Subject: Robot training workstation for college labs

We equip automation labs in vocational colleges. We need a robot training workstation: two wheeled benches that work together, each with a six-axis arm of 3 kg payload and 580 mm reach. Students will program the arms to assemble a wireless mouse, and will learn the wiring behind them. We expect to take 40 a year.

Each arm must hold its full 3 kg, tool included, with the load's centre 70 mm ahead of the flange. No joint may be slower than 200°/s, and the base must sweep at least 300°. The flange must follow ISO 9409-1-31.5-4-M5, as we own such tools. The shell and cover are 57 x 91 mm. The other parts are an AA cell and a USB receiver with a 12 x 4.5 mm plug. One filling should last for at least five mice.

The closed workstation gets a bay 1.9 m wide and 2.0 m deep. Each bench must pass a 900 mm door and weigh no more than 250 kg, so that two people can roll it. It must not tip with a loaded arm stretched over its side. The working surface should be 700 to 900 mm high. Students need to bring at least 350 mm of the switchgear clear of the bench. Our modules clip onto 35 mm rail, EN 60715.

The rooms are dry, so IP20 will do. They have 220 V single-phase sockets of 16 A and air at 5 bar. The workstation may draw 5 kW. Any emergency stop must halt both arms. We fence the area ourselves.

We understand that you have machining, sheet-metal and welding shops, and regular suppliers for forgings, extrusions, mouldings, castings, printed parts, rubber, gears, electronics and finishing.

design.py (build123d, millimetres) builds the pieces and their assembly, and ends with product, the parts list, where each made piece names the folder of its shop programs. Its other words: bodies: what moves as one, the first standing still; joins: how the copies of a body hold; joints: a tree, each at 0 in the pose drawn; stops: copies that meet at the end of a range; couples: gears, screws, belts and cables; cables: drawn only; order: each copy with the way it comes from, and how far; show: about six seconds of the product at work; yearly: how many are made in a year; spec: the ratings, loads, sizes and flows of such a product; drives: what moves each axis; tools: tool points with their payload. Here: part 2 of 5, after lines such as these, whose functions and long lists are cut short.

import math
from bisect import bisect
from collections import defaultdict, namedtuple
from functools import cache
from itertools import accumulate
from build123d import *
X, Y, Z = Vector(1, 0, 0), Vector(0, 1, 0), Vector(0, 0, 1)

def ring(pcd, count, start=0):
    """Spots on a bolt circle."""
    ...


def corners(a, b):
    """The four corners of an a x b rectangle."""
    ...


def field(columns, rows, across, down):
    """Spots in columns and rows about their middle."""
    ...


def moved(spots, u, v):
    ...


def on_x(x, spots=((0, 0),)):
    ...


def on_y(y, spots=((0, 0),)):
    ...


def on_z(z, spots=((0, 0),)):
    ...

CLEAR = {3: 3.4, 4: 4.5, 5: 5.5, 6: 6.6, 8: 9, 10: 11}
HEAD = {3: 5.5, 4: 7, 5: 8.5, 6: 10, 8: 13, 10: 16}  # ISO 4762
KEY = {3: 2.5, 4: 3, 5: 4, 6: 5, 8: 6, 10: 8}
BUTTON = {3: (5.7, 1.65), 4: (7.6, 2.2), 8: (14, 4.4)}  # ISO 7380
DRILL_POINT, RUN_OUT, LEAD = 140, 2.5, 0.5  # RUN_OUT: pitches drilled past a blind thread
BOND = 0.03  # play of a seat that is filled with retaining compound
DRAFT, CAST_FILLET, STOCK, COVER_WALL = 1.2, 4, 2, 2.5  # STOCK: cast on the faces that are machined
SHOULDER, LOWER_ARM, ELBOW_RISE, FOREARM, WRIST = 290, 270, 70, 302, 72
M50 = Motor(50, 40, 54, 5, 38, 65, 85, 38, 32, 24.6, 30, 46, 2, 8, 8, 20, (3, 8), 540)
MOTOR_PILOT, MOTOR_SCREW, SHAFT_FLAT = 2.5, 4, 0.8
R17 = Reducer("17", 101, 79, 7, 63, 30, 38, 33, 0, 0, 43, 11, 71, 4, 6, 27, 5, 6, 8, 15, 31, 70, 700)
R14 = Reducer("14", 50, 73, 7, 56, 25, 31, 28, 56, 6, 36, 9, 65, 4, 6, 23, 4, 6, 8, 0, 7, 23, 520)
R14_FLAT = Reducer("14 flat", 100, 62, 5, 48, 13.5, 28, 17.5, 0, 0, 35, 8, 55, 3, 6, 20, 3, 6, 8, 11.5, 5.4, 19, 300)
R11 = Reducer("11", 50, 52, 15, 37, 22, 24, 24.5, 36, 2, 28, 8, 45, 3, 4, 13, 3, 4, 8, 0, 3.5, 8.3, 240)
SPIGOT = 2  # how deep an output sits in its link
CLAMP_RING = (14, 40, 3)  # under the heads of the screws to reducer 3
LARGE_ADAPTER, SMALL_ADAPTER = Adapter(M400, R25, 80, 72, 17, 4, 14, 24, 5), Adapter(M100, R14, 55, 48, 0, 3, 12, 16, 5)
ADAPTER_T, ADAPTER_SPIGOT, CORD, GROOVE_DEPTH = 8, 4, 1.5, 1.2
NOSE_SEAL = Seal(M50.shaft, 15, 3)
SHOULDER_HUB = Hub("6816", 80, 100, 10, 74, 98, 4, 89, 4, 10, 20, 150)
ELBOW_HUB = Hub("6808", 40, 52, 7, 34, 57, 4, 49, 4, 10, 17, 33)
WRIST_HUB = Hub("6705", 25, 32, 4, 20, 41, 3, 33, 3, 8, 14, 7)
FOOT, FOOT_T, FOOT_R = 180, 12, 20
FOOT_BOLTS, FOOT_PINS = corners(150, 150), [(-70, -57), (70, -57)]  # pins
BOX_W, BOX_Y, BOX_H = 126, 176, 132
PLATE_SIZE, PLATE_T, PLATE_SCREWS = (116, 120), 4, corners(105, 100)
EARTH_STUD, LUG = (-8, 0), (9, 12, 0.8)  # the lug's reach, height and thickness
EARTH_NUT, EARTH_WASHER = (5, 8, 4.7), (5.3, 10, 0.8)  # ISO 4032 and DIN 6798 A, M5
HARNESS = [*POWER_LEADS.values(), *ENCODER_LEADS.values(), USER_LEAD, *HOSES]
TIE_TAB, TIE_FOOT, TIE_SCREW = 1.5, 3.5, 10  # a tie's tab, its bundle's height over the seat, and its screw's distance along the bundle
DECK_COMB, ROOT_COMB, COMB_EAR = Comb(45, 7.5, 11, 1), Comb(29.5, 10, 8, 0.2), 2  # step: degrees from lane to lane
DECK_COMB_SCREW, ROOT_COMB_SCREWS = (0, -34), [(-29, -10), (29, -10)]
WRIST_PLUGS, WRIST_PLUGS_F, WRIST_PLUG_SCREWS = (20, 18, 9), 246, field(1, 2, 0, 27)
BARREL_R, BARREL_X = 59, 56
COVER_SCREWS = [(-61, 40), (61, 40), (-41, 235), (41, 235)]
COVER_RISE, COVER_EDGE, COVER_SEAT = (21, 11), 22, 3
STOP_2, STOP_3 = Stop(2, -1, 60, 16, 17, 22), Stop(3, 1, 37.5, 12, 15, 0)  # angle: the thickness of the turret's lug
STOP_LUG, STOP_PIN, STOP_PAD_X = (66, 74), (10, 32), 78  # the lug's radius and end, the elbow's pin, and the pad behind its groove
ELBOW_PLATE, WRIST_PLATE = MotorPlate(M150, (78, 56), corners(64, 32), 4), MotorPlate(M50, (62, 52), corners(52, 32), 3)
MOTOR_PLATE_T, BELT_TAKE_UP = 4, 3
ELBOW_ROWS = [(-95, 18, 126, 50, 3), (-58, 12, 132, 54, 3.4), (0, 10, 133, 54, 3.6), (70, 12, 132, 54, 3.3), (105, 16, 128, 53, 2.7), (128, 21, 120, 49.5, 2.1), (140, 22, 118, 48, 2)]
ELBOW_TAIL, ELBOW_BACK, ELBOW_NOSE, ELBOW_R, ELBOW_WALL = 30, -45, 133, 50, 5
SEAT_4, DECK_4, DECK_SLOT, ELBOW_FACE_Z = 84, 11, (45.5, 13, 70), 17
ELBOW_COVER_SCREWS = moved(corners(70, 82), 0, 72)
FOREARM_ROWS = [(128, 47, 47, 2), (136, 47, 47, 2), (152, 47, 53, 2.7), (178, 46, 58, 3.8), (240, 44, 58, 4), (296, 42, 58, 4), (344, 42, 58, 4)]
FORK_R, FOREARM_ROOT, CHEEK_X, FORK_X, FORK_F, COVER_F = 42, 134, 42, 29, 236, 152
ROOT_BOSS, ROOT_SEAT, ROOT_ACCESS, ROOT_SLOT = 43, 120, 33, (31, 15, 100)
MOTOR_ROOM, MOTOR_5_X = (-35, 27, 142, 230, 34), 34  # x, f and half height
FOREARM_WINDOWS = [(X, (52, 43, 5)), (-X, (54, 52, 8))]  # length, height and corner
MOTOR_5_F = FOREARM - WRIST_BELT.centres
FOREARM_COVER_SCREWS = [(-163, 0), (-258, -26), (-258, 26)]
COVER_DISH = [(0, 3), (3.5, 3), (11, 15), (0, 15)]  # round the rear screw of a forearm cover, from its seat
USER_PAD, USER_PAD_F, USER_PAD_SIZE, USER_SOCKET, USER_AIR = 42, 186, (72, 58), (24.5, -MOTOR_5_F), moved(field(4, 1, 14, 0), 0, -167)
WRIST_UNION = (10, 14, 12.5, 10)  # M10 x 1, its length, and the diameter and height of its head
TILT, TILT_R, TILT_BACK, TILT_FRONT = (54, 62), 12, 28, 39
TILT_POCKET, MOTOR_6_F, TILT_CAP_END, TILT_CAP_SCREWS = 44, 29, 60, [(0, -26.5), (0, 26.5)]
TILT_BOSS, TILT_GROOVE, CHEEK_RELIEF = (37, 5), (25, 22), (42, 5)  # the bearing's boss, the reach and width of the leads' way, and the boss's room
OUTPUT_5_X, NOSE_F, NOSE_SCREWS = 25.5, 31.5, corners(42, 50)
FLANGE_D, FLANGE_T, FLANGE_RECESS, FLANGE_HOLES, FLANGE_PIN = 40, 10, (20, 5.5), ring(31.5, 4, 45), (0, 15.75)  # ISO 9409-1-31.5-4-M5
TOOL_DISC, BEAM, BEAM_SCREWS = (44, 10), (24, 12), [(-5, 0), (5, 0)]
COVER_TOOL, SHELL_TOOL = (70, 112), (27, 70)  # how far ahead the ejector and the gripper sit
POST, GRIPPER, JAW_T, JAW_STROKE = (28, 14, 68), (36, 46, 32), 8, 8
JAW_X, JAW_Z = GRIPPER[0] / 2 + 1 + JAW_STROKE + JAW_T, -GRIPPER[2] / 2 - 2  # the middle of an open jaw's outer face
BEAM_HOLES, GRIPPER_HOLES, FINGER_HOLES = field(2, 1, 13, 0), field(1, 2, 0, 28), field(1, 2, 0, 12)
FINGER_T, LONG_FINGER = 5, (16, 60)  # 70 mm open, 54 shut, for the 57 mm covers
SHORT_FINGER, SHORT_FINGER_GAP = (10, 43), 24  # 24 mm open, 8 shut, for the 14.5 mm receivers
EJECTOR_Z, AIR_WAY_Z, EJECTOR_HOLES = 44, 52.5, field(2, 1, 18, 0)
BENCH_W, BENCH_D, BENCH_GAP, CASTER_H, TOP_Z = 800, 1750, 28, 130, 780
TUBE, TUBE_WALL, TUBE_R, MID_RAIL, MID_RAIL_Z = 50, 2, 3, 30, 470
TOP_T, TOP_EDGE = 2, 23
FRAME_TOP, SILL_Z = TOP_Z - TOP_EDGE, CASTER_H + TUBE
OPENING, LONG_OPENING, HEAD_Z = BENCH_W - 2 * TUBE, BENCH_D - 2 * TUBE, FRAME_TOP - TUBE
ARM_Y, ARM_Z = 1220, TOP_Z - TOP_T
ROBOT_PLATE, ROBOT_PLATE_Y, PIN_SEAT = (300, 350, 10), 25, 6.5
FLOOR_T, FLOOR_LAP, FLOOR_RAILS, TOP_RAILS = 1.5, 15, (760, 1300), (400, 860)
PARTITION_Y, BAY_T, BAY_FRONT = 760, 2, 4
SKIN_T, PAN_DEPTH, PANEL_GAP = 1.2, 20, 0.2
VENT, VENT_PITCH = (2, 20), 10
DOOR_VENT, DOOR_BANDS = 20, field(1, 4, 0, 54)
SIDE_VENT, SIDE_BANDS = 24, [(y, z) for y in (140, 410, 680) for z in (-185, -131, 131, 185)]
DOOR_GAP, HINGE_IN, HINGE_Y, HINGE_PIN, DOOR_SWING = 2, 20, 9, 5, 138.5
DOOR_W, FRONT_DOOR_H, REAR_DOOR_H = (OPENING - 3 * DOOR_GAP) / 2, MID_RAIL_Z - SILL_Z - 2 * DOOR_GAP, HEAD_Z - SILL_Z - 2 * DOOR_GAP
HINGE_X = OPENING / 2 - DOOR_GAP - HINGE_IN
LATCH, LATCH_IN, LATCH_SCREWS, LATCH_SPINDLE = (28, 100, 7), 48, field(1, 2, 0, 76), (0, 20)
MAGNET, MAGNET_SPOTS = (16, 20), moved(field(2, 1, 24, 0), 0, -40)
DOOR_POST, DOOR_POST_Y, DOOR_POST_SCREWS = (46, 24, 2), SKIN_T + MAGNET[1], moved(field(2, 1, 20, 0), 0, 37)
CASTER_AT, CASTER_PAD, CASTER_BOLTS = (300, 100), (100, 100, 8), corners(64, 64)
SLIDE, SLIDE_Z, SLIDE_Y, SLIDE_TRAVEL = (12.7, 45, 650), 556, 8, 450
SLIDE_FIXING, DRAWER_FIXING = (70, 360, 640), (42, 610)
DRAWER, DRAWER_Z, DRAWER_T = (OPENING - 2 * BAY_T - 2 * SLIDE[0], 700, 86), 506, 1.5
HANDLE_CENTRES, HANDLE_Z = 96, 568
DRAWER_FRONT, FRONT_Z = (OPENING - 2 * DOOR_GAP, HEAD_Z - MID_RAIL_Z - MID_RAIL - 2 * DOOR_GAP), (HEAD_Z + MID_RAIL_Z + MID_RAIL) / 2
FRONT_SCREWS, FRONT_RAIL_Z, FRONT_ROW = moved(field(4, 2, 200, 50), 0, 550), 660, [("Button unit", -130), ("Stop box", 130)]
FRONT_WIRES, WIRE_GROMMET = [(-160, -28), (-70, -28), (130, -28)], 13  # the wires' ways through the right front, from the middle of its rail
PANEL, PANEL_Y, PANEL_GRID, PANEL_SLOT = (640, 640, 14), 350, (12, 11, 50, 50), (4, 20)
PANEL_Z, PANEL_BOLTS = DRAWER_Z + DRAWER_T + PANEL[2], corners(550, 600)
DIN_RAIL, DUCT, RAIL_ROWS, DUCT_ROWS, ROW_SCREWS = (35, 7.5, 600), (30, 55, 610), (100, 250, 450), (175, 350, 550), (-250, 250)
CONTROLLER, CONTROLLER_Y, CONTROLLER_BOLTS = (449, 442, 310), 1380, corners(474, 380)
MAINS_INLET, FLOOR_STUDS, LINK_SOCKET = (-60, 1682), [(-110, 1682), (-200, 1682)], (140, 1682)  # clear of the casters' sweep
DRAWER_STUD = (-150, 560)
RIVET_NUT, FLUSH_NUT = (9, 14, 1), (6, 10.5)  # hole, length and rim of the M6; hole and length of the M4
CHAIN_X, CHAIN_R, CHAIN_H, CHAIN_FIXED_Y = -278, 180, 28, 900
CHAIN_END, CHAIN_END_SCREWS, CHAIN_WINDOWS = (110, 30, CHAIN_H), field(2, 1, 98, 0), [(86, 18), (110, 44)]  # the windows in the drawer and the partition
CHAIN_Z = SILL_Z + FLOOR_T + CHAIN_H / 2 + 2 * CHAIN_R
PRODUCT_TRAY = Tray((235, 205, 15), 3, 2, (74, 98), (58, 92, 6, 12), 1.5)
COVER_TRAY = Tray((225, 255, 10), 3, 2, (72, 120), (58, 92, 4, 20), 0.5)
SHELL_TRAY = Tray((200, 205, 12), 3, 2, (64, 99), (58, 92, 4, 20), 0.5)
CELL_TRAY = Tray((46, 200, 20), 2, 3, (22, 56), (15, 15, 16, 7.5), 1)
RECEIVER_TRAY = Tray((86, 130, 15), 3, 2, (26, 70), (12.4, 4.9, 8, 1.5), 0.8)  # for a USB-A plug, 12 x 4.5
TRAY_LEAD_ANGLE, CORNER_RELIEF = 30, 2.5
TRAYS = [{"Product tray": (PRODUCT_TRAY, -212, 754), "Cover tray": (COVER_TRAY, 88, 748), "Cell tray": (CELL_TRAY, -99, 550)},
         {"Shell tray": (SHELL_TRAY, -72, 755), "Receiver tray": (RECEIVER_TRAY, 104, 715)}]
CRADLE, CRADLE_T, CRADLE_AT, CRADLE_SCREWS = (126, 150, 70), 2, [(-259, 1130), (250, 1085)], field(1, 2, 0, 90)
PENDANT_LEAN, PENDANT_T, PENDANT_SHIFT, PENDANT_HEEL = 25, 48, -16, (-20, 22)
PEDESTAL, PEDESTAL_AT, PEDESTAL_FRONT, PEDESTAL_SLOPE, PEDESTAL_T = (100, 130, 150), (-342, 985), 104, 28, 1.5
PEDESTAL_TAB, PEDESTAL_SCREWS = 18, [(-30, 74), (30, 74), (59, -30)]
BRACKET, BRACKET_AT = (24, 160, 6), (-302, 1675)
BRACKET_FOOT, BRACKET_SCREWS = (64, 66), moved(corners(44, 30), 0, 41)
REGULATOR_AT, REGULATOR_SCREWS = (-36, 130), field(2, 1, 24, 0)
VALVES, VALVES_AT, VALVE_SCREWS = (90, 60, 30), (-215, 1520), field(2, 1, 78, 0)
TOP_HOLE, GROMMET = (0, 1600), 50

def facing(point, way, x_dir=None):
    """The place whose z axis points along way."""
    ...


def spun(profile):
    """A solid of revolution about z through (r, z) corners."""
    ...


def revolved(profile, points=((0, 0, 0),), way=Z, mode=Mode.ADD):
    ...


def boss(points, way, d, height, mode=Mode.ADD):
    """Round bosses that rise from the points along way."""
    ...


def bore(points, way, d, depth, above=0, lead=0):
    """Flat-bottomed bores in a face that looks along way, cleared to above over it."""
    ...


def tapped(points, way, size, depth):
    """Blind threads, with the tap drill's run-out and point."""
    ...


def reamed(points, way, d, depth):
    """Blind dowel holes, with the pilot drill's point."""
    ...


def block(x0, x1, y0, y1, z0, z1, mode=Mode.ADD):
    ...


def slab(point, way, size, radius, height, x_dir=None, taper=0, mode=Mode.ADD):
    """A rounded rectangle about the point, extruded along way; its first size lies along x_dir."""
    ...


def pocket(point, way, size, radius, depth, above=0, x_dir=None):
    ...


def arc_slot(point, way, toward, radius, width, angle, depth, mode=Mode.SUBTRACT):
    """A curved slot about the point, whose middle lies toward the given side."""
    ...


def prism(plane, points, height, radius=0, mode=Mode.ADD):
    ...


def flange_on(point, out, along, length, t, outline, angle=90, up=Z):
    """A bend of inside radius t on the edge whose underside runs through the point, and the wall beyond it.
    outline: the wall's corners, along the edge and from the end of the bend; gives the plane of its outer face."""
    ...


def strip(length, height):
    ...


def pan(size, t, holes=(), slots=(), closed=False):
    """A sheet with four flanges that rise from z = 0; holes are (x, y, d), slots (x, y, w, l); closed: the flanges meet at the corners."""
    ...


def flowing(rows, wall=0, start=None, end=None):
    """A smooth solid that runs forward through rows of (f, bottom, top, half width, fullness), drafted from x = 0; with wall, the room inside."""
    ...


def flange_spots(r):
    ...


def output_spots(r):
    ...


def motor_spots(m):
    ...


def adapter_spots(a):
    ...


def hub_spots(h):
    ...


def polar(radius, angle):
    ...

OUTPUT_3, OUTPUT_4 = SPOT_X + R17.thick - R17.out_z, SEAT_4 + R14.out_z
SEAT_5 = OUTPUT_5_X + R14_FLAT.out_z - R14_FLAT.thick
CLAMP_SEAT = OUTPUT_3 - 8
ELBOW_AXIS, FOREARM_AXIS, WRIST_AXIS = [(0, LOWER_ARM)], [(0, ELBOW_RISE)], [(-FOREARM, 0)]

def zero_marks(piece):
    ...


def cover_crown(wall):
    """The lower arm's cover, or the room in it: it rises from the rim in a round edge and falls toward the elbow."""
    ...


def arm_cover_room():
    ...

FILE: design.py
def arm_cover_wells():
    """The screws' heads lie in drafted wells."""
    with BuildPart() as wells:
        revolved([(0, 0), (3.9, 0), (4.5, 25), (0, 25)], on_x(COVER_SEAT, COVER_SCREWS), X)
    return wells.part


@cache
def make_arm_cover():
    with BuildPart() as cover:
        add(cover_crown(0))
        add(arm_cover_room(), mode=Mode.SUBTRACT)
        add(arm_cover_wells(), mode=Mode.SUBTRACT)
        bore(on_x(COVER_SEAT, COVER_SCREWS), X, CLEAR[4], COVER_SEAT)
    return cover.part


def motor_plate(p):
    """Its slots set the belt's tension."""
    with BuildPart() as plate:
        with BuildSketch():
            RectangleRounded(*p.size, 7)
            Circle(p.motor.pilot / 2 + 0.1, mode=Mode.SUBTRACT)
            with Locations(*p.slots):
                SlotCenterToCenter(BELT_TAKE_UP, CLEAR[p.screw], rotation=90, mode=Mode.SUBTRACT)
        extrude(amount=MOTOR_PLATE_T)
        bore(on_z(MOTOR_PLATE_T, motor_spots(p.motor)), Z, MOTOR_SCREW, MOTOR_PLATE_T)
    return plate.part


@cache
def make_elbow_motor_plate():
    return motor_plate(ELBOW_PLATE)


@cache
def make_wrist_motor_plate():
    return motor_plate(WRIST_PLATE)


# ---------------------------------------------------------------- elbow housing; its origin lies on axis 3
@cache
def elbow_skin(wall=0):
    return flowing(ELBOW_ROWS, wall, start=(ELBOW_TAIL, "flat"))


def between(f0, f1, crown=0):
    """All that lies from f0 to f1; crown is the draft of both ends on a pattern."""
    with BuildPart() as zone:
        prism(Plane.XY.offset(-100), [(-70, -f0), (0, crown - f0), (70, -f0), (70, -f1), (0, -f1 - crown), (-70, -f1)] if crown else [(-70, -f0), (70, -f0), (70, -f1), (-70, -f1)], 300)
    return zone.part


@cache
def elbow_outside(stock=0):
    ends, lean = BARREL_X + stock, BARREL_X * math.tan(math.radians(DRAFT))
    with BuildPart() as elbow:
        add(elbow_skin() & between(ELBOW_BACK - stock / 2, ELBOW_NOSE + stock / 2, stock))
        add(spun([(0, -ends), (ELBOW_R - lean, -ends), (ELBOW_R + 0.5, 0), (ELBOW_R - lean, ends), (0, ends)]).moved(facing((0, 0, 0), X, Z)) & between(ELBOW_BACK - stock / 2 - 20, 60))
    return elbow.part


@cache
def elbow_room(stock=0):
    """The cored inside, with the deck of drive 4, the cup for reducer 3 and the boss of the bearing."""
    h, wall, cup = ELBOW_HUB, CLAMP_SEAT - STOCK, R17.body / 2 + 1.5
    with BuildPart() as room:
        add(elbow_skin(ELBOW_WALL) & between(ELBOW_BACK - 2 * stock - 1, ELBOW_NOSE + 2 * stock + 1))
        add(between(SEAT_4 - DECK_4, SEAT_4 + STOCK), mode=Mode.SUBTRACT)
        boss(on_y(DECK_4 + 1 - SEAT_4, FOREARM_AXIS), -Y, R14.rear - 2 * stock, DECK_4 + STOCK + 2)
        arc_slot((0, -SEAT_4 - STOCK - 1, ELBOW_RISE), -Y, -Z, *DECK_SLOT, DECK_4 + STOCK + 2, Mode.ADD)
        boss(on_y(10 - ELBOW_BACK, ELBOW_COVER_SCREWS), -Y, 14, 26, Mode.SUBTRACT)
        revolved([(0, wall), (cup + 5, wall), (cup + 9, BARREL_X), (0, BARREL_X)], way=X, mode=Mode.SUBTRACT)
        revolved([(0, -BARREL_X), (h.outer / 2 + 12, -BARREL_X), (h.outer / 2 + 7, 12 - BARREL_X), (0, 12 - BARREL_X)], way=X, mode=Mode.SUBTRACT)
        inner = ELBOW_R - ELBOW_WALL - 1
        revolved([(0, -BARREL_X - 2 * stock), (h.outer / 2 - 3, -BARREL_X - 2 * stock), (h.outer / 2 - 3, 11 - BARREL_X), (inner - 5, 11 - BARREL_X), (inner, 16 - BARREL_X), (inner, wall - 5), (inner - 5, wall), (0, wall)], way=X)
        boss(on_x(-BARREL_X - 1, [(0, STOP_3.radius)]), X, 2 * STOP_PIN[0], STOP_PIN[1] / 2 + 7, Mode.SUBTRACT)
    return room.part


def elbow_cup():
    cup, floor = R17.body / 2 + 1.5, OUTPUT_3 + SPIGOT
    return spun([(0, floor), (cup - 2, floor), (cup, floor + 2), (cup + 0.5, BARREL_X + STOCK), (0, BARREL_X + STOCK)]).moved(facing((0, 0, 0), X))


@cache
def make_elbow_housing():
    h = ELBOW_HUB
    with BuildPart() as elbow:
        add(elbow_outside())
        add(elbow_room(), mode=Mode.SUBTRACT)
        add(elbow_cup(), mode=Mode.SUBTRACT)
        bore(on_x(OUTPUT_3 + SPIGOT), X, R17.out, SPIGOT, lead=LEAD)
        bore(on_x(CLAMP_SEAT), -X, CLAMP_RING[1] + 1, 0, above=STOCK)
        bore(on_x(OUTPUT_3, output_spots(R17)), X, CLEAR[R17.out_screw], OUTPUT_3 - CLAMP_SEAT)
        bore(on_x(-BARREL_X), -X, h.outer + BOND, h.width, lead=LEAD)
        reamed(on_x(-BARREL_X, [(0, STOP_3.radius)]), -X, STOP_PIN[0], STOP_PIN[1] / 2 + 1)
        bore(on_y(-SEAT_4, FOREARM_AXIS), -Y, R14.flange + 2, 0, above=STOCK + 1)
        bore(on_y(-SEAT_4, FOREARM_AXIS), -Y, R14.rear, 1, lead=LEAD)
        bore(on_y(-SEAT_4, moved(flange_spots(R14), 0, ELBOW_RISE)), -Y, R14.screw, DECK_4)
        bore(on_y(-SEAT_4, moved([DECK_COMB_SCREW], 0, ELBOW_RISE)), -Y, 3, DECK_4)
        block(-70, 70, -ELBOW_BACK, 70, ELBOW_FACE_Z, 70, Mode.SUBTRACT)
        tapped(on_y(-ELBOW_BACK, ELBOW_COVER_SCREWS), Y, 4, 10)
        zero_marks("Elbow housing")
    return elbow.part


@cache
def make_clamp_ring():
    """It spreads the screws' force on the casting."""
    inner, outer, t = CLAMP_RING
    with BuildPart() as disc:
        boss(on_z(0), Z, outer, t)
        bore(on_z(t), Z, inner, t)
        bore(on_z(t, output_spots(R17)), Z, CLEAR[R17.out_screw], t)
    return disc.part


def comb_ways(comb, slot):
    """A body that fills the slot from z = 0 down, and a hole for each line, which clips in from the rim; -y is the slot's middle."""
    radius, width, angle = slot
    arc_slot((0, 0, COMB_EAR), Z, -Y, radius, width - 2 * comb.play, angle, comb.depth + COMB_EAR, Mode.ADD)
    for lead in HARNESS:
        if lead.comb is not None:
            outward = on_z(0, polar(1, comb.step * lead.comb - 90))[0]
            bore([outward * comb.radius + Z * COMB_EAR], Z, lead.d, comb.depth + COMB_EAR)
            pocket(outward * (comb.radius + 6) + Z * COMB_EAR, Z, (12, 0.75 * lead.d), 0.5, comb.depth + COMB_EAR, x_dir=outward)


@cache
def make_deck_comb():
    """It holds the lines between axes 3 and 4, and keeps them off the casting."""
    with BuildPart() as comb:
        slab((0, DECK_COMB_SCREW[1] - 1.5, 0), Z, (16, 12), 4, COMB_EAR)
        comb_ways(DECK_COMB, DECK_SLOT)
        bore(on_z(COMB_EAR, [DECK_COMB_SCREW]), Z, CLEAR[3], COMB_EAR)
    return comb.part


@cache
def make_root_comb():
    """It holds the turning end of the loops of axis 4."""
    with BuildPart() as comb:
        arc_slot((0, 0, COMB_EAR), Z, -Y, ROOT_SLOT[0], ROOT_SLOT[1] + 1, ROOT_SLOT[2] + 40, COMB_EAR, Mode.ADD)
        comb_ways(ROOT_COMB, ROOT_SLOT)
        bore(on_z(COMB_EAR, ROOT_COMB_SCREWS), Z, CLEAR[3], COMB_EAR)
    return comb.part


@cache
def make_elbow_cover():
    seat = COVER_SEAT + 1 - ELBOW_BACK
    with BuildPart() as room:
        add(elbow_skin(COVER_WALL) & between(ELBOW_ROWS[0][0] - 5, ELBOW_BACK + 3))
        boss(on_y(-ELBOW_BACK - 5, ELBOW_COVER_SCREWS), Y, 13, 70, Mode.SUBTRACT)
    with BuildPart() as cover:
        add(elbow_skin() & between(ELBOW_ROWS[0][0] - 5, ELBOW_BACK))
        add(room.part, mode=Mode.SUBTRACT)
        bore(on_x(70), X, 2 * ELBOW_R + 3, 140)
        bore(on_y(seat, ELBOW_COVER_SCREWS), Y, 8, 0, above=70)
        bore(on_y(seat, ELBOW_COVER_SCREWS), Y, CLEAR[4], seat + ELBOW_BACK)
    return cover.part


# ---------------------------------------------------------------- forearm; its origin lies on axis 4, over axis 3
@cache
def forearm_skin(wall=0):
    return flowing([(f, -h, h, w, n) for f, h, w, n in FOREARM_ROWS], wall, end=(FORK_R, "barrel"))


@cache
def forearm_outside(stock=0):
    with BuildPart() as arm:
        add(forearm_skin() & between(FOREARM_ROOT - stock / 2, 360, stock))
        for side in (1, -1):
            step = COVER_F + stock
            prism(Plane.XY.offset(-60), [(side * (CHEEK_X + stock), -step), (side * 70, stock / 2 - step), (side * 70, -360), (side * (CHEEK_X + stock), -360)], 120, mode=Mode.SUBTRACT)
        end = OUTPUT_4 - SPIGOT - stock
        revolved([(0, end - stock / 3), (ROOT_BOSS / 2, end), (ROOT_BOSS / 2, FOREARM_ROOT + 2), (0, FOREARM_ROOT + 2)], way=-Y)
    return arm.part


@cache
def forearm_room(stock=0):
    """The cored room of motor 5, its windows, and the gap of the fork, with the way in for the tilt body's boss."""
    x0, x1, f0, f1, half = MOTOR_ROOM
    with BuildPart() as room:
        slab(((x0 + x1) / 2, -f0, 0), -Y, (x1 - x0, 2 * half), 12, f1 - f0)
        fillet(room.faces().filter_by(Axis.Y).edges(), 3)
        for way, size in FOREARM_WINDOWS:
            slab((0, -MOTOR_5_F, 0), way, size, size[2], CHEEK_X + stock)
        slab((0, -FORK_F - 60, -55), Z, (2 * FORK_X, 120), 5, 110)
        slab((0, -FOREARM - 20, 0), -X, (CHEEK_RELIEF[0] + 40, CHEEK_RELIEF[0]), CHEEK_RELIEF[0] / 2 - 1, FORK_X + CHEEK_RELIEF[1])
    return room.part


def motor_5_screws():
    return [(v - MOTOR_5_F, u) for u, v in WRIST_PLATE.slots]


@cache
def make_forearm():
    r, h, wall = R14_FLAT, WRIST_HUB, CHEEK_X - FORK_X
    with BuildPart() as arm:
        add(forearm_outside())
        add(forearm_room(), mode=Mode.SUBTRACT)
        bore(on_y(SPIGOT - OUTPUT_4), Y, R14.out, SPIGOT, lead=LEAD)
        bore(on_y(-FORK_F), -Y, ROOT_ACCESS, FORK_F - ROOT_SEAT)
        bore(on_y(-OUTPUT_4, output_spots(R14)), Y, CLEAR[R14.out_screw], ROOT_SEAT - OUTPUT_4)
        arc_slot((0, -FOREARM_ROOT, 0), Y, -Z, *ROOT_SLOT, 14)
        bore(on_x(CHEEK_X, WRIST_AXIS), X, r.flange + 1, CHEEK_X - SEAT_5)
        bore(on_x(SEAT_5, WRIST_AXIS), X, r.body, SEAT_5 - FORK_X, lead=LEAD)
        bore(on_x(SEAT_5, moved(flange_spots(r), -FOREARM, 0)), X, r.screw, SEAT_5 - FORK_X)
        pocket((CHEEK_X, -MOTOR_5_F, 0), X, (WRIST_PLATE.size[1] + 6, WRIST_PLATE.size[0] + 3), 7, CHEEK_X - MOTOR_5_X)
        bore(on_x(MOTOR_5_X, motor_5_screws()), X, WRIST_PLATE.screw, 12)
        bore(on_x(-CHEEK_X, WRIST_AXIS), -X, h.d, wall, lead=LEAD)
        bore(on_x(-CHEEK_X, moved(hub_spots(h), -FOREARM, 0)), -X, h.screw, wall)
        tapped(on_x(-CHEEK_X, moved(WRIST_PLUG_SCREWS, -WRIST_PLUGS_F, 0)), -X, 3, 7)
        tapped(on_y(-FOREARM_ROOT, ROOT_COMB_SCREWS), Y, 3, 7)
        tapped(on_x(CHEEK_X, FOREARM_COVER_SCREWS), X, 3, 7)
        tapped(on_x(-CHEEK_X, FOREARM_COVER_SCREWS[1:]), -X, 3, 7)
        bore(on_x(-CHEEK_X, FOREARM_COVER_SCREWS[:1]), -X, 3, 8)
        pocket((0, -USER_PAD_F, USER_PAD), Z, USER_PAD_SIZE, 8, 0, above=8)
        bore(on_z(USER_PAD, USER_AIR), Z, WRIST_UNION[0], WRIST_UNION[1] + 4)
        bore(on_z(USER_PAD, [USER_SOCKET]), Z, 16, USER_PAD / 2 + 2)
        zero_marks("Forearm")
    return arm.part


@cache
def make_forearm_cover():
    seat = CHEEK_X + COVER_SEAT
    with BuildPart() as room:
        add(forearm_skin(COVER_WALL) & between(COVER_F + 3, 360))
        boss(on_x(CHEEK_X - 2, FOREARM_COVER_SCREWS), X, 11, 30, Mode.SUBTRACT)
        boss(on_x(CHEEK_X - 2, FOREARM_COVER_SCREWS[:1]), X, 20, 30, Mode.SUBTRACT)
    with BuildPart() as cover:
        add(forearm_skin())
        block(CHEEK_X, 70, -360, -COVER_F - 0.4, -60, 60, Mode.INTERSECT)
        add(room.part, mode=Mode.SUBTRACT)
        bore(on_x(seat, FOREARM_COVER_SCREWS), X, 7, 0, above=20)
        revolved(COVER_DISH, on_x(seat, FOREARM_COVER_SCREWS[:1]), X, Mode.SUBTRACT)
        bore(on_x(seat, FOREARM_COVER_SCREWS), X, CLEAR[3], COVER_SEAT)
    return cover.part


# ---------------------------------------------------------------- wrist
def lead_way(depth, way):
    """The groove along the left of motor 6 for its two leads and their outlet."""
    pocket((7 - TILT_GROOVE[0], TILT_BACK, 0), way, (14, TILT_GROOVE[1]), 6.5, depth)


@cache
def make_tilt_body():
    """Its bearing stands out in a boss, so that the leads can turn back between the hub and the motor."""
    h, side, wall = WRIST_HUB, TILT[0] / 2, TILT_POCKET / 2
    with BuildPart() as tilt:
        slab((0, TILT_BACK, 0), -Y, TILT, TILT_R, TILT_BACK + NOSE_F)
        boss(on_x(-side), -X, *TILT_BOSS)
        pocket((0, TILT_BACK, 0), Y, (TILT_POCKET, TILT_POCKET), 6.5, TILT_BACK + NOSE_F)
        lead_way(TILT_BACK + NOSE_F, Y)
        tapped(on_y(-NOSE_F, NOSE_SCREWS), -Y, 3, 8)
        bore(on_x(side), X, R14_FLAT.out, side - OUTPUT_5_X, lead=0.3)
        bore(on_x(side, output_spots(R14_FLAT)), X, CLEAR[3], side - wall)
        bore(on_x(-side - TILT_BOSS[1]), -X, h.outer + BOND, h.width, lead=0.3)
        bore(on_x(-side - TILT_BOSS[1]), -X, h.outer - 2, side + TILT_BOSS[1] - wall)
        tapped(on_y(TILT_BACK, TILT_CAP_SCREWS), Y, 3, 8)
        zero_marks("Tilt body")
    return tilt.part


NOSE_RECESS, MOTOR_6_SCREWS = R11.rear_z + GROOVE_DEPTH, ring(M50.pcd, M50.holes, 135)


@cache
def make_wrist_nose():
    """It carries motor 6 behind it and reducer 6 ahead, with a lip seal and an O-ring between them; its square spigot enters the tilt body."""
    t = TILT_FRONT - MOTOR_6_F
    with BuildPart() as nose:
        slab((0, -NOSE_F, 0), -Y, TILT, TILT_R, TILT_FRONT - NOSE_F)
        slab((0, -NOSE_F, 0), Y, (TILT_POCKET - 0.1, TILT_POCKET - 0.1), 6.5, NOSE_F - MOTOR_6_F)
        bore(on_y(-TILT_FRONT), -Y, R11.rear, NOSE_RECESS, lead=LEAD)
        bore(on_y(NOSE_RECESS - TILT_FRONT), -Y, NOSE_SEAL.outer, NOSE_SEAL.width, lead=0.3)
        bore(on_y(-TILT_FRONT), -Y, NOSE_SEAL.outer - 3, t)
        bore(on_y(-MOTOR_6_F), Y, M50.pilot, MOTOR_PILOT + 0.2, lead=0.3)
        bore(on_y(-TILT_FRONT, MOTOR_6_SCREWS), -Y, MOTOR_SCREW, t)
        bore(on_y(-TILT_FRONT, flange_spots(R11)), -Y, R11.screw, t)
        bore(on_y(-TILT_FRONT, NOSE_SCREWS), -Y, CLEAR[3], t)
        zero_marks("Wrist nose")
    return nose.part


@cache
def make_tilt_cap():
    """It closes the tilt body over the encoder of motor 6."""
    length, seat = TILT_CAP_END - TILT_BACK, TILT_BACK + COVER_SEAT
    with BuildPart() as cap:
        with BuildSketch(Plane.XZ.offset(-TILT_BACK)):
            RectangleRounded(*TILT, TILT_R)
        with BuildSketch(Plane.XZ.offset(-TILT_CAP_END)):
            RectangleRounded(TILT[0], TILT[1] - 13, TILT_R)
        loft()
        fillet(cap.faces().sort_by(Axis.Y)[-1].edges(), 4)
        pocket((0, TILT_BACK, 0), -Y, (TILT_POCKET - 2, TILT_POCKET - 2), 10, length - COVER_WALL)
        lead_way(length - 5, -Y)
        bore(on_y(seat, TILT_CAP_SCREWS), Y, 6.4, 0, above=length)
        bore(on_y(seat, TILT_CAP_SCREWS), Y, CLEAR[3], COVER_SEAT)
    return cap.part


FLANGE_SOCKET = TILT_FRONT + R11.out_z - (WRIST - FLANGE_T)


def flange_profile():
    r, (recess, deep), back = FLANGE_D / 2, FLANGE_RECESS, FLANGE_SOCKET - FLANGE_T
    front = [(3, -deep), (recess / 2, -deep), (recess / 2, -LEAD), (recess / 2 + LEAD, 0), (r - LEAD, 0), (r, -LEAD)]
    return front + [(r, LEAD - FLANGE_T), (r - LEAD, -FLANGE_T), (R11.out / 2 + 0.3, -FLANGE_T), (R11.out / 2, 0.3 - FLANGE_T), (R11.out / 2, back), (3, back)]


@cache
def make_tool_flange():
    """ISO 9409-1-31.5-4-M5; z = 0 is its face."""
    with BuildPart() as flange:
        revolved(flange_profile())
        bore(on_z(0, FLANGE_HOLES), Z, 5, FLANGE_T)
        reamed(on_z(0, [FLANGE_PIN]), Z, 5, 6.5)
        bore(on_z(-FLANGE_RECESS[1], output_spots(R11)), Z, CLEAR[3], FLANGE_T)
        zero_marks("Tool flange")
    return flange.part


# ---------------------------------------------------------------- turned pieces of the drives
def adapter_profile(a):
    """z = 0 is the motor's face; the spigot carries an O-ring into the reducer."""
    r, pilot, spigot, top = a.d / 2, a.motor.pilot / 2, a.reducer.cup / 2 + 0.08, ADAPTER_T + ADAPTER_SPIGOT
    recess, hole = MOTOR_PILOT + 0.5, a.motor.shaft / 2 + 2
    back = [(hole, recess), (pilot, recess), (pilot, LEAD), (pilot + LEAD, 0), (r - LEAD, 0), (r, LEAD), (r, ADAPTER_T)]
    groove = [(spigot, ADAPTER_T + 0.8), (spigot - GROOVE_DEPTH, ADAPTER_T + 0.8), (spigot - GROOVE_DEPTH, ADAPTER_T + 2.8), (spigot, ADAPTER_T + 2.8)]
    seal = [(a.seal / 2 + LEAD, top), (a.seal / 2, top - LEAD), (a.seal / 2, top - a.seal_w), (hole, top - a.seal_w)]
    return back + [(spigot, ADAPTER_T), *groove, (spigot, top - 0.4), (spigot - 0.4, top), *seal]


def adapter(a):
    with BuildPart() as disc:
        revolved(adapter_profile(a))
        bore(on_z(ADAPTER_T, motor_spots(a.motor)), Z, MOTOR_SCREW, ADAPTER_T)
        bore(on_z(ADAPTER_T, adapter_spots(a)), Z, CLEAR[a.screw], ADAPTER_T)
    return disc.part


@cache
def make_large_adapter():
    return adapter(LARGE_ADAPTER)


@cache
def make_small_adapter():
    return adapter(SMALL_ADAPTER)


def hub_profile(h):
    """z = 0 is the flange's seat; the journal is g6 in its bearing, which floats."""
    journal, inside = h.d / 2 - 0.01, h.bore / 2
    return [(inside, LEAD - h.reach), (inside + LEAD, -h.reach), (journal - LEAD, -h.reach), (journal, LEAD - h.reach), (journal, 0), (h.flange / 2, 0), (h.flange / 2, h.thick - LEAD), (h.flange / 2 - LEAD, h.thick), (inside + 1.5, h.thick), (inside, h.thick - 1.5)]


def hub(h):
    with BuildPart() as sleeve:
        revolved(hub_profile(h))
        bore(on_z(h.thick, hub_spots(h)), Z, CLEAR[h.screw], h.thick)
    return sleeve.part


@cache
def make_shoulder_hub():
    return hub(SHOULDER_HUB)


@cache
def make_elbow_hub():
    return hub(ELBOW_HUB)


@cache
def make_wrist_hub():
    return hub(WRIST_HUB)


# ---------------------------------------------------------------- wrist tools
def tool_disc_profile():
    r, t, spigot = TOOL_DISC[0] / 2, TOOL_DISC[1], FLANGE_RECESS[0] / 2 - 0.01
    return [(0, -2), (spigot - LEAD, -2), (spigot, LEAD - 2), (spigot, 0), (r - LEAD, 0), (r, LEAD), (r, t - LEAD), (r - LEAD, t), (0, t)]


@cache
def make_tool_disc():
    t = TOOL_DISC[1]
    with BuildPart() as disc:
        revolved(tool_disc_profile())
        bore(on_z(t, FLANGE_HOLES), Z, CLEAR[5], t)
        reamed(on_z(0, [FLANGE_PIN]), -Z, 5, 6.5)
        bore(on_z(-2, BEAM_SCREWS), -Z, 7.5, 5)
        bore(on_z(t, BEAM_SCREWS), Z, CLEAR[4], t)
    return disc.part


def tool_beam(ejector, gripper):
    w, h = BEAM
    with BuildPart() as beam:
        block(-w / 2, w / 2, -gripper - GRIPPER[1] / 2, -TOOL_DISC[1], -h / 2, h / 2)
        tapped(on_y(-TOOL_DISC[1], BEAM_SCREWS), Y, 4, 10)
        bore(on_z(h / 2, moved(BEAM_HOLES, 0, -ejector) + moved(GRIPPER_HOLES, 0, -gripper)), Z, CLEAR[4], h)
    return beam.part


@cache
def make_long_beam():
    return tool_beam(*COVER_TOOL)


@cache
def make_short_beam():
    return tool_beam(*SHELL_TOOL)

@cache
def make_ejector_post():
    w, t, h = POST
    with BuildPart() as post:
        block(-w / 2, w / 2, -t / 2, t / 2, 0, h)
        tapped(on_z(0, BEAM_HOLES), -Z, 4, 10)
        bore(on_y(t / 2, moved(EJECTOR_HOLES, 0, EJECTOR_Z)), Y, CLEAR[4], t)
        tapped(on_z(h), Z, 5, h - EJECTOR_Z - 10)
        bore(on_y(-t / 2, [(0, AIR_WAY_Z)]), -Y, 2.5, t / 2)  # air passes from the fitting to the ejector
    return post.part


@cache
def make_long_finger():
    """It lies on its jaw with z = 0, and points along -y."""
    w, tip, top = LONG_FINGER[0] / 2, -LONG_FINGER[1], FINGER_HOLES[1][1] + 7
    with BuildPart() as blade:
        prism(Plane.XY, [(-w, top), (-w, tip + 32), (-5, tip + 20), (-5, tip + 7), (5, tip + 7), (5, tip + 20), (w, tip + 32), (w, top)], FINGER_T, 3)
        boss(on_z(0, [(0, tip + 7)]), Z, 14, FINGER_T)
        bore(on_z(FINGER_T, FINGER_HOLES), Z, CLEAR[4], FINGER_T)
    return blade.part


def short_finger_holes():
    return on_x(FINGER_T, [(y, SHORT_FINGER[0] / 2) for _, y in FINGER_HOLES])


@cache
def make_short_finger():
    """It lies on its jaw with x = 0, and is cranked round the gripper's front."""
    t, tip, top = FINGER_T, -SHORT_FINGER[1], FINGER_HOLES[1][1] + 6
    grip, crank = SHORT_FINGER_GAP / 2 - JAW_X, -GRIPPER[1] / 2 - 2
    with BuildPart() as claw:
        prism(Plane.XY, [(0, top), (0, crank), (grip, crank), (grip, tip), (grip + t, tip), (grip + t, crank - 7), (t, crank - 7), (t, top)], SHORT_FINGER[0], 1.5)
        bore(short_finger_holes(), X, CLEAR[4], t)
    return claw.part


# ---------------------------------------------------------------- the bench's frame; tubes lie along x
def tube(length, height=TUBE, hinges=0):
    """Square tube; hinges: 1 for the sill under a pair of doors, -1 for the rail over them."""
    with BuildPart() as bar:
        with BuildSketch(Plane.YZ):
            RectangleRounded(TUBE, height, TUBE_R)
            RectangleRounded(TUBE - 2 * TUBE_WALL, height - 2 * TUBE_WALL, TUBE_R - TUBE_WALL, mode=Mode.SUBTRACT)
        extrude(amount=length / 2, both=True)
        pivots = [(x, HINGE_Y - TUBE / 2) for x in (-HINGE_X, HINGE_X)]
        if hinges:
            bore(on_z(-height / 2, pivots), -Z, RIVET_NUT[0] if hinges > 0 else FLUSH_NUT[0], TUBE_WALL)
            bore(on_z(hinges * height / 2, moved(DOOR_POST_SCREWS, 0, -TUBE / 2)), Z * hinges, FLUSH_NUT[0], TUBE_WALL)
        if hinges > 0:
            bore(on_z(height / 2, pivots), Z, HINGE_PIN + 0.2, TUBE_WALL)
        bore(on_y(TUBE / 2, [(length / 2 - 130, 0)]), Y, 4.5, TUBE_WALL)  # vent for welding
    return bar.part


@cache
def make_post():
    return tube(FRAME_TOP - CASTER_H)


@cache
def make_side_rail():
    return tube(LONG_OPENING)


@cache
def make_cross_rail():
    return tube(OPENING)


@cache
def make_sill():
    return tube(OPENING, hinges=1)


@cache
def make_head_rail():
    return tube(OPENING, hinges=-1)


@cache
def make_mid_rail():
    return tube(OPENING, MID_RAIL, hinges=-1)


@cache
def make_caster_pad():
    with BuildPart() as pad:
        Box(*CASTER_PAD, align=(Align.CENTER, Align.CENTER, Align.MIN))
        bore(on_z(CASTER_PAD[2], CASTER_BOLTS), Z, 8, CASTER_PAD[2])
    return pad.part


@cache
def make_robot_plate():
    """Its origin lies under axis 1."""
    w, l, t = ROBOT_PLATE
    with BuildPart() as plate:
        slab((0, ROBOT_PLATE_Y, 0), -Z, (w, l), 6, t)
        bore(on_z(0, FOOT_BOLTS), Z, 10, t)
        revolved([(0, -PIN_SEAT - 1.7), (3, -PIN_SEAT), (3, 0), (0, 0)], on_z(0, FOOT_PINS), mode=Mode.SUBTRACT)
    return plate.part


def chain_end_screws(x, y):
    """The upright screws of a chain end whose face lies at y."""
    return moved(CHAIN_END_SCREWS, x, y + CHAIN_END[1] - 10)


def floor_nuts():
    return moved(CONTROLLER_BOLTS, 0, CONTROLLER_Y) + chain_end_screws(CHAIN_X, CHAIN_FIXED_Y - CHAIN_END[1])


@cache
def make_floor():
    with BuildPart() as floor:
        block(-OPENING / 2 - FLOOR_LAP, OPENING / 2 + FLOOR_LAP, TUBE + 1, BENCH_D - TUBE - 1, 0, FLOOR_T)
        bore(on_z(FLOOR_T, floor_nuts()), Z, FLUSH_NUT[0], FLOOR_T)
        bore(on_z(FLOOR_T, [MAINS_INLET]), Z, 20, FLOOR_T)
        bore(on_z(FLOOR_T, [LINK_SOCKET]), Z, 16, FLOOR_T)
        bore(on_z(FLOOR_T, FLOOR_STUDS), Z, CLEAR[5], FLOOR_T)
    return floor.part


@cache
def make_partition():
    """It parts the toolbox room from the controller's; y = 0 is its lower edge, and its flanges lie on the side rails."""
    t, height = FLOOR_T, FRAME_TOP - SILL_Z - FLOOR_T
    with BuildPart() as wall:
        block(2 * t - OPENING / 2, OPENING / 2 - 2 * t, 0, height, 0, t)
        for way in (X, -X):
            flange_on(way * (OPENING / 2 - 2 * t) + Y * (height / 2), way, Y, height, t, strip(height, FLOOR_LAP))
        pocket((-CHAIN_X, CHAIN_Z - SILL_Z - t, t), Z, CHAIN_WINDOWS[1], 6, t)
    return wall.part


BAY_Z = MID_RAIL_Z + MID_RAIL


@cache
def make_drawer_bay():
    t, length = BAY_T, PARTITION_Y - BAY_FRONT
    with BuildPart() as bay:
        block(2 * t - OPENING / 2, OPENING / 2 - 2 * t, BAY_FRONT, PARTITION_Y, 0, t)
        for way in (X, -X):
            flange_on(way * (OPENING / 2 - 2 * t) + Y * (BAY_FRONT + length / 2), way, Y, length, t, strip(length, HEAD_Z - BAY_Z - 2 * t - 1))
            bore(on_x(way.X * OPENING / 2, [(y, SLIDE_Z - BAY_Z) for y in SLIDE_FIXING]), way, FLUSH_NUT[0], t)
    return bay.part


def tray_screws(tray):
    return field(2, 1, tray.size[0] - 14, 0) if tray.columns > 2 else field(1, 2, 0, tray.size[1] - 20)


def top_nuts(bench):
    """The rivet nuts in the left (0) or right (1) top."""
    spots = moved(CRADLE_SCREWS, *CRADLE_AT[bench]) + moved(BRACKET_SCREWS, *BRACKET_AT) + moved(VALVE_SCREWS, *VALVES_AT)
    spots += [s for tray, x, y in TRAYS[bench].values() for s in moved(tray_screws(tray), x, y)]
    return spots + moved(PEDESTAL_SCREWS, *PEDESTAL_AT) * bench


def top(bench):
    """Drawn face down: z = 0 is the working face, and x is reversed."""
    foot, box, back = FOOT / 2 + 1.5, BOX_W / 2 + 2, BOX_Y + PLATE_T + 2
    window = [(foot, -foot), (foot, foot), (box, foot), (box, back), (-box, back), (-box, foot), (-foot, foot), (-foot, -foot)]
    with BuildPart() as sheet:
        pan((BENCH_W, BENCH_D, TOP_EDGE), TOP_T, [(-x, y - BENCH_D / 2, FLUSH_NUT[0]) for x, y in top_nuts(bench)] + [(TOP_HOLE[0], TOP_HOLE[1] - BENCH_D / 2, GROMMET)], closed=True)
        with BuildSketch():
            with Locations((0, ARM_Y - BENCH_D / 2)):
                outline = Polygon(*window, align=None)
            fillet([v for v in outline.vertices() if abs(v.X) > box + 1], FOOT_R)
        extrude(amount=TOP_T, mode=Mode.SUBTRACT)
    return sheet.part


@cache
def make_left_top():
    return top(0)


@cache
def make_right_top():
    return top(1)


def vents(bands, columns):
    return [(x, y, *VENT) for band in bands for x, y in moved(field(columns, 1, VENT_PITCH, 0), *band)]


@cache
def make_side_panel():
    """It is stitch-welded into the frame."""
    with BuildPart() as panel:  # flat, and set back behind the tubes' round corners
        slots = [Wire.make_rect(w, l, Plane((x, y, 0))) for x, y, w, l in vents(SIDE_BANDS, SIDE_VENT)]
        extrude(Face(Wire.make_rect(LONG_OPENING - 2 * PANEL_GAP, HEAD_Z - SILL_Z), slots), amount=SKIN_T, dir=Z, clean=False)
    return panel.part


def latch_holes():
    x = LATCH_IN - DOOR_W / 2
    return [(x, y, CLEAR[4]) for _, y in LATCH_SCREWS] + [(x, -LATCH_SPINDLE[1], 18)]


def door(height, latch):
    """Its face is z = 0, and it pivots near its +x edge."""
    with BuildPart() as leaf:
        pan((DOOR_W, height, PAN_DEPTH), SKIN_T, latch_holes() * latch, vents(DOOR_BANDS, DOOR_VENT))
        for way in (Y, -Y):
            bore(on_y(way.Y * height / 2, [(DOOR_W / 2 - HINGE_IN, HINGE_Y)]), way, HINGE_PIN + 0.3, SKIN_T)
    return leaf.part


@cache
def make_front_door():
    return door(FRONT_DOOR_H, False)


@cache
def make_front_latch_door():
    return door(FRONT_DOOR_H, True)


@cache
def make_rear_door():
    return door(REAR_DOOR_H, False)


@cache
def make_rear_latch_door():
    return door(REAR_DOOR_H, True)


def door_post(height):
    """The doors shut against its magnets, and the latch hooks behind it; z = 0 is its face. It unscrews for bulky loads."""
    w, deep, t = DOOR_POST
    with BuildPart() as post:
        block(2 * t - w / 2, w / 2, 2 * t - height / 2, height / 2 - 2 * t, 0, t)
        flange_on(X * (2 * t - w / 2), -X, Y, height - 4 * t, t, strip(height - 4 * t, deep - 2 * t))
        for way in (Y, -Y):
            flange_on(way * (height / 2 - 2 * t) + X * t, way, X, w - 2 * t, t, strip(w - 2 * t, deep - 2 * t))
            bore(on_y(way.Y * height / 2, moved(DOOR_POST_SCREWS, 0, -DOOR_POST_Y)), way, CLEAR[4], t)
        bore(on_z(t, [(x, -z) for x, z in MAGNET_SPOTS]), Z, CLEAR[4], t)
    return post.part


@cache
def make_front_door_post():
    return door_post(MID_RAIL_Z - SILL_Z)


@cache
def make_rear_door_post():
    return door_post(HEAD_Z - SILL_Z)


@cache
def make_drawer():
    w, l, _ = DRAWER
    with BuildPart() as drawer:
        pan(DRAWER, DRAWER_T, [(x, y + PANEL_Y - l / 2, CLEAR[4]) for x, y in PANEL_BOLTS], closed=True)
        bore(on_y(-l / 2, moved(field(2, 1, HANDLE_CENTRES, 0), 0, HANDLE_Z - DRAWER_Z)), -Y, BUTTON[4][0] + 2, DRAWER_T)  # room for the heads of the handle's screws
        bore(on_y(-l / 2, moved(FRONT_SCREWS, 0, -DRAWER_Z)), -Y, FLUSH_NUT[0], DRAWER_T)
        pocket((CHAIN_X, l / 2, CHAIN_Z - DRAWER_Z), Y, CHAIN_WINDOWS[0], 6, DRAWER_T)
        bore(on_y(l / 2, moved(CHAIN_END_SCREWS, CHAIN_X, CHAIN_Z - DRAWER_Z)), Y, CLEAR[4], DRAWER_T)
        bore(on_y(l / 2, moved([DRAWER_STUD], 0, -DRAWER_Z)), Y, CLEAR[5], DRAWER_T)
        for way in (X, -X):
            bore(on_x(way.X * w / 2, [(y - l / 2, SLIDE_Z - DRAWER_Z) for y in DRAWER_FIXING]), way, CLEAR[4], DRAWER_T)
    return drawer.part


def drawer_front(bench):
    """It closes the drawer's bay to 2 mm all round; z = 0 is its outside. The right one (1) carries a rail."""
    rail = FRONT_RAIL_Z - FRONT_Z
    with BuildPart() as front:
        slab((0, 0, 0), -Z, DRAWER_FRONT, 3, DRAWER_T)
        bore(on_z(0, moved(field(2, 1, HANDLE_CENTRES, 0), 0, HANDLE_Z - FRONT_Z) + moved(FRONT_SCREWS, 0, -FRONT_Z)), Z, CLEAR[4], DRAWER_T)
        if bench:
            bore(on_z(0, [(x, rail) for x in ROW_SCREWS]), Z, FLUSH_NUT[0], DRAWER_T)
            bore(on_z(0, moved(FRONT_WIRES, 0, rail)), Z, WIRE_GROMMET, DRAWER_T)
    return front.part


@cache
def make_left_drawer_front():
    return drawer_front(0)


@cache
def make_right_drawer_front():
    return drawer_front(1)


@cache
def make_electrical_panel():
    """Drawn face down: a grid of slots, and pilot holes for the rails' and ducts' screws."""
    pilots = [(x, y - PANEL_Y) for x in ROW_SCREWS for y in RAIL_ROWS + DUCT_ROWS] + PANEL_BOLTS
    with BuildPart() as panel:
        pan(PANEL, DRAWER_T, [(x, y, 3.3) for x, y in pilots], [(x, y, *PANEL_SLOT) for x, y in field(*PANEL_GRID)])
    return panel.part


# ---------------------------------------------------------------- what stands on the tops
def tray_spots(tray):
    return field(tray.columns, tray.rows, *tray.pitch)


def corner_reliefs(tray):
    """Drilled corners, in which a square plug finds room."""
    w, l, _, radius = tray.pocket
    return [s for spot in tray_spots(tray) for s in moved(corners(w - 1.2, l - 1.2), *spot)] * (radius < CORNER_RELIEF)


def tray_of(tray):
    h, (w, l, deep, radius) = tray.size[2], tray.pocket
    mouth = tray.lead / math.tan(math.radians(TRAY_LEAD_ANGLE))
    with BuildPart() as plate:
        Box(*tray.size, align=(Align.CENTER, Align.CENTER, Align.MIN))
        for spot in on_z(h, tray_spots(tray)):
            pocket(spot, Z, (w, l), radius, deep)
            slab(spot, -Z, (w + 2 * tray.lead, l + 2 * tray.lead), radius + tray.lead, mouth, taper=TRAY_LEAD_ANGLE, mode=Mode.SUBTRACT)
        if reliefs := corner_reliefs(tray):
            bore(on_z(h, reliefs), Z, CORNER_RELIEF, deep)
        bore(on_z(h, tray_screws(tray)), Z, 8, h - 5)
        bore(on_z(h, tray_screws(tray)), Z, CLEAR[4], h)
    return plate.part


@cache
def make_product_tray():
    return tray_of(PRODUCT_TRAY)


@cache
def make_cover_tray():
    return tray_of(COVER_TRAY)


@cache
def make_shell_tray():
    return tray_of(SHELL_TRAY)


@cache
def make_cell_tray():
    return tray_of(CELL_TRAY)


@cache
def make_receiver_tray():
    return tray_of(RECEIVER_TRAY)


@cache
def make_cradle():
    """The pendant leans in the notches of its two cheeks."""
    (w, l, h), t, lean = CRADLE, CRADLE_T, math.radians(PENDANT_LEAN)
    y, z = PENDANT_HEEL[0], PENDANT_HEEL[1] - 2 * t
    toe, back = (y - (PENDANT_T + 1) * math.cos(lean), z + (PENDANT_T + 1) * math.sin(lean)), (y + 95 * math.sin(lean), z + 95 * math.cos(lean))
    half = l / 2 - 2 * t
    cheek = [(-half, 0), (half, 0), (half, 22), (back[0] + 14, back[1]), back, (y, z), toe, (toe[0], h - 2 * t), (-half, h - 2 * t)]
    with BuildPart() as cradle:
        block(2 * t - w / 2, w / 2 - 2 * t, -half, half, 0, t)
        flange_on(-Y * half, -Y, X, w - 4 * t, t, strip(w - 4 * t, h - 2 * t))
        for way in (X, -X):
            flange_on(way * (w / 2 - 2 * t), way, Y, 2 * half, t, cheek)
        bore(on_z(t, CRADLE_SCREWS), Z, CLEAR[4], t)
    return cradle.part


def pedestal_slope():
    """The corner of the sides where the slope meets the top, as (y, z)."""
    return -PEDESTAL[1] / 2 + (PEDESTAL[2] - PEDESTAL_FRONT) / math.tan(math.radians(PEDESTAL_SLOPE)), PEDESTAL[2]


def pedestal_cheek(drop):
    """A side's corners, from drop above the bench."""
    half, (y, z), rise = PEDESTAL[1] / 2 - 2 * PEDESTAL_T, pedestal_slope(), math.tan(math.radians(PEDESTAL_SLOPE))
    return [(-half, 0), (half, 0), (half, z - drop), (y + 1, z - drop), (y - 1, z - drop - rise), (-half, PEDESTAL_FRONT + 2 * PEDESTAL_T * rise - drop)]


@cache
def make_pedestal():
    """Foot, front and left side."""
    (w, l, h), t = PEDESTAL, PEDESTAL_T
    half = l / 2 - 2 * t
    with BuildPart() as stand:
        block(2 * t - w / 2, w / 2 - t, -half, l / 2 + PEDESTAL_TAB, 0, t)
        block(0, w / 2 + PEDESTAL_TAB, PEDESTAL_SCREWS[2][1] - 15, l / 2 + PEDESTAL_TAB, 0, t)
        flange_on(Vector(t / 2, -half), -Y, X, w - 3 * t, t, strip(w - 3 * t, PEDESTAL_FRONT - 2 * t))
        flange_on(X * (2 * t - w / 2), -X, Y, 2 * half, t, pedestal_cheek(2 * t))
        bore(on_z(t, PEDESTAL_SCREWS), Z, CLEAR[4], t)
    return stand.part


@cache
def make_pedestal_side():
    with BuildPart() as side:
        prism(Plane.XY, pedestal_cheek(PEDESTAL_T), PEDESTAL_T)
    return side.part


@cache
def make_pedestal_lid():
    """Slope, top and back, drawn face down: z = 0 is the top's outside."""
    (w, l, h), t, (y, _) = PEDESTAL, PEDESTAL_T, pedestal_slope()
    setback = t * math.tan(math.radians(PEDESTAL_SLOPE / 2))
    with BuildPart() as lid:
        block(-w / 2, w / 2, y + setback, l / 2 - t, 0, t)
        flange_on(Y * (y + setback), -Y, X, w, t, strip(w, (y + l / 2) / math.cos(math.radians(PEDESTAL_SLOPE)) + 3), PEDESTAL_SLOPE)
        flange_on(Y * (l / 2 - t), Y, X, w, t, strip(w, h - 2 * t))
    return lid.part


@cache
def make_regulator_bracket():
    (w, h, t), (x, z) = BRACKET, REGULATOR_AT
    outline = [(-w / 2, 0), (w / 2, 0), (w / 2, h - 2 * t), (x - 21, h - 2 * t), (x - 21, z - 18 - 2 * t), (-w / 2, z - 18 - 2 * t)]
    with BuildPart() as bracket:
        block(-BRACKET_FOOT[0] / 2, BRACKET_FOOT[0] / 2, 2 * t, BRACKET_FOOT[1], 0, t)
        flange_on(Y * 2 * t, -Y, X, w, t, outline)
        bore(on_z(t, BRACKET_SCREWS), Z, CLEAR[4], t)
        bore(on_y(t, moved(REGULATOR_SCREWS, x, z)), Y, CLEAR[4], t)
    return bracket.part


def shank(d, length):
    return [(0, -length), (0.39 * d, -length), (d / 2, 0.12 * d - length), (d / 2, 0)]


def key_socket(top, across, depth):
    with BuildSketch(Plane.XY.offset(top)) as socket:
        RegularPolygon(across / 2, 6, major_radius=False)
    extrude(socket.sketch, amount=-depth, mode=Mode.SUBTRACT)


@cache
def make_screw(d, length):
    with BuildPart() as screw:
        revolved(shank(d, length) + [(HEAD[d] / 2, 0), (HEAD[d] / 2, 0.9 * d), (HEAD[d] / 2 - 0.1 * d, d), (0, d)])
        key_socket(d, KEY[d], 0.55 * d)
    return screw.part


@cache
def make_button_screw(d, length):
    head, high = BUTTON[d]
    with BuildPart() as screw:
        revolved(shank(d, length) + [(head / 2, 0), (head / 2, 0.15 * high), (0.45 * head, 0.4 * high), (0.22 * head, high), (0, high)])
        key_socket(high, 0.625 * d, 0.6 * high)
    return screw.part


@cache
def make_set_screw(d, length):
    with BuildPart() as screw:
        revolved(shank(d, length) + [(0, 0)])
        key_socket(0, d / 2, 2)
    return screw.part


@cache
def make_tapping_screw(d, length):
    with BuildPart() as screw:
        revolved([(0, -length), (d / 2, 0.7 * d - length), (d / 2, 0), (0.95 * d, 0), (0.95 * d, 0.4 * d), (0.6 * d, 0.73 * d), (0, 0.73 * d)])
        block(-d / 2, d / 2, -0.4, 0.4, 0.35 * d, d, Mode.SUBTRACT)
        block(-0.4, 0.4, -d / 2, d / 2, 0.35 * d, d, Mode.SUBTRACT)
    return screw.part


@cache
def make_pivot_pin():
    with BuildPart() as pin:
        revolved(shank(4, FLUSH_NUT[1]) + [(4, 0), (4, DOOR_GAP - 0.5), (HINGE_PIN / 2, DOOR_GAP - 0.5), (HINGE_PIN / 2, 9), (HINGE_PIN / 2 - 1, 10), (0, 10)])
        key_socket(10, 2, 2.4)
    return pin.part


@cache
def make_pivot_bolt():
    with BuildPart() as bolt:
        revolved(shank(HINGE_PIN, TUBE + 11)[:3] + [(HINGE_PIN / 2, -12), (3, -12), (3, 0), (5, 0), (5, 5), (0, 5)])
        key_socket(5, 4, 3)
    return bolt.part


@cache
def make_rivet_nut():
    d, length, rim = RIVET_NUT
    with BuildPart() as nut:
        revolved([(3, rim), (d / 2 + 1.5, rim), (d / 2 + 1.5, 0), (d / 2, 0), (d / 2, -length), (3, -length)])
    return nut.part


@cache
def make_flush_nut():
    """A rivet nut whose thin head lies flush with the sheet, at z = 0."""
    d, length = FLUSH_NUT
    with BuildPart() as nut:
        revolved([(2, 0), (d / 2, 0), (d / 2, -length), (2, -length)])
    return nut.part


@cache
def make_nut(d, across, height):
    with BuildPart() as nut:
        with BuildSketch():
            RegularPolygon(across / 2, 6, major_radius=False)
            Circle(d / 2, mode=Mode.SUBTRACT)
        extrude(amount=height)
    return nut.part


@cache
def make_earth_lug():
    """A ring terminal whose barrel stands up."""
    reach, height, t = LUG
    with BuildPart() as lug:
        boss(on_z(0), Z, EARTH_WASHER[1], t)
        block(0, reach, -2, 2, 0, t)
        boss(on_z(0, [(reach, 0)]), Z, 4.4, height)
        bore(on_z(t), Z, EARTH_WASHER[0], t)
    return lug.part


@cache
def make_cable_tie(w, h):
    """Drawn tight round its bundle, on a tab that is screwed down."""
    with BuildPart() as tie:
        with BuildSketch(Plane.XZ):
            with Locations((0, TIE_FOOT + h / 2)):
                RectangleRounded(w + 2, h + 2, 3.2)
                RectangleRounded(w, h, 2.2, mode=Mode.SUBTRACT)
        extrude(amount=2, both=True)
        block(-4, 4, -3, 3, 0, TIE_FOOT - 0.5)
        slab((0, TIE_SCREW / 2, 0), Z, (9, TIE_SCREW + 9), 4, TIE_TAB)
        bore(on_z(TIE_TAB, [(0, TIE_SCREW)]), Z, CLEAR[3], TIE_TAB)
    return tie.part


@cache
def make_strap(core, reach, angle):
    """A cable tie round a cylinder and the lines that lie along its +x side."""
    half, wrap = angle / 2, math.degrees(math.acos(core / reach))
    with BuildPart() as strap:
        with BuildSketch():
            for grow, mode in ((1, Mode.ADD), (0, Mode.SUBTRACT)):
                with BuildLine():
                    over = CenterArc((0, 0), reach + grow, -half, angle)
                    under = CenterArc((0, 0), core + grow, half + wrap, 360 - angle - 2 * wrap)
                    Line(over @ 1, under @ 0)
                    Line(under @ 1, over @ 0)
                make_face(mode=mode)
        extrude(amount=2, both=True)
        block(-core - 4.5, -core - 0.5, -3, 3, -3, 3)
    return strap.part


@cache
def make_wrist_plugs():
    """Two keyed pairs of plugs in their holder, which takes the pull of the leads of motor 6."""
    length, width, height = WRIST_PLUGS
    with BuildPart() as holder:
        slab((0, 0, 0), Z, (length, width), 1.5, height)
        slab((0, 0, 0), Z, (9, 2 * WRIST_PLUG_SCREWS[1][1] + 8), 4, 2)
        bore(on_z(2, WRIST_PLUG_SCREWS), Z, CLEAR[3], 2)
    return holder.part


@cache
def make_cable_bush():
    r, length = WRIST_HUB.bore / 2, WRIST_HUB.reach + WRIST_HUB.thick
    with BuildPart() as bush:
        revolved([(r - 1, 0), (r, 1), (r + 2.5, 1), (r + 2.5, 0), (r, 0), (r, -length), (r + 0.4, -length), (r - 0.4, -length - 1.5), (r - 1, -length - 1.5)])
    return bush.part


@cache
def make_ring(bore_d, outer, height):
    """Washers, spacers and lock nuts."""
    with BuildPart() as washer:
        revolved([(bore_d / 2, 0), (outer / 2, 0), (outer / 2, height), (bore_d / 2, height)])
    return washer.part


@cache
def make_shaft_seal(s):
    r, lip, w = s.outer / 2 + 0.1, s.shaft / 2, s.width  # its rubber case is 0.2 over the bore
    with BuildPart() as seal:
        revolved([(lip + 0.5, 0), (r, 0), (r, w), (r - 1, w), (r - 1, 0.2 * w), (lip + 1.5, 0.2 * w), (lip + 1.2, 0.72 * w), (lip + 0.4, 0.72 * w), (lip, 0.56 * w)])
    return seal.part
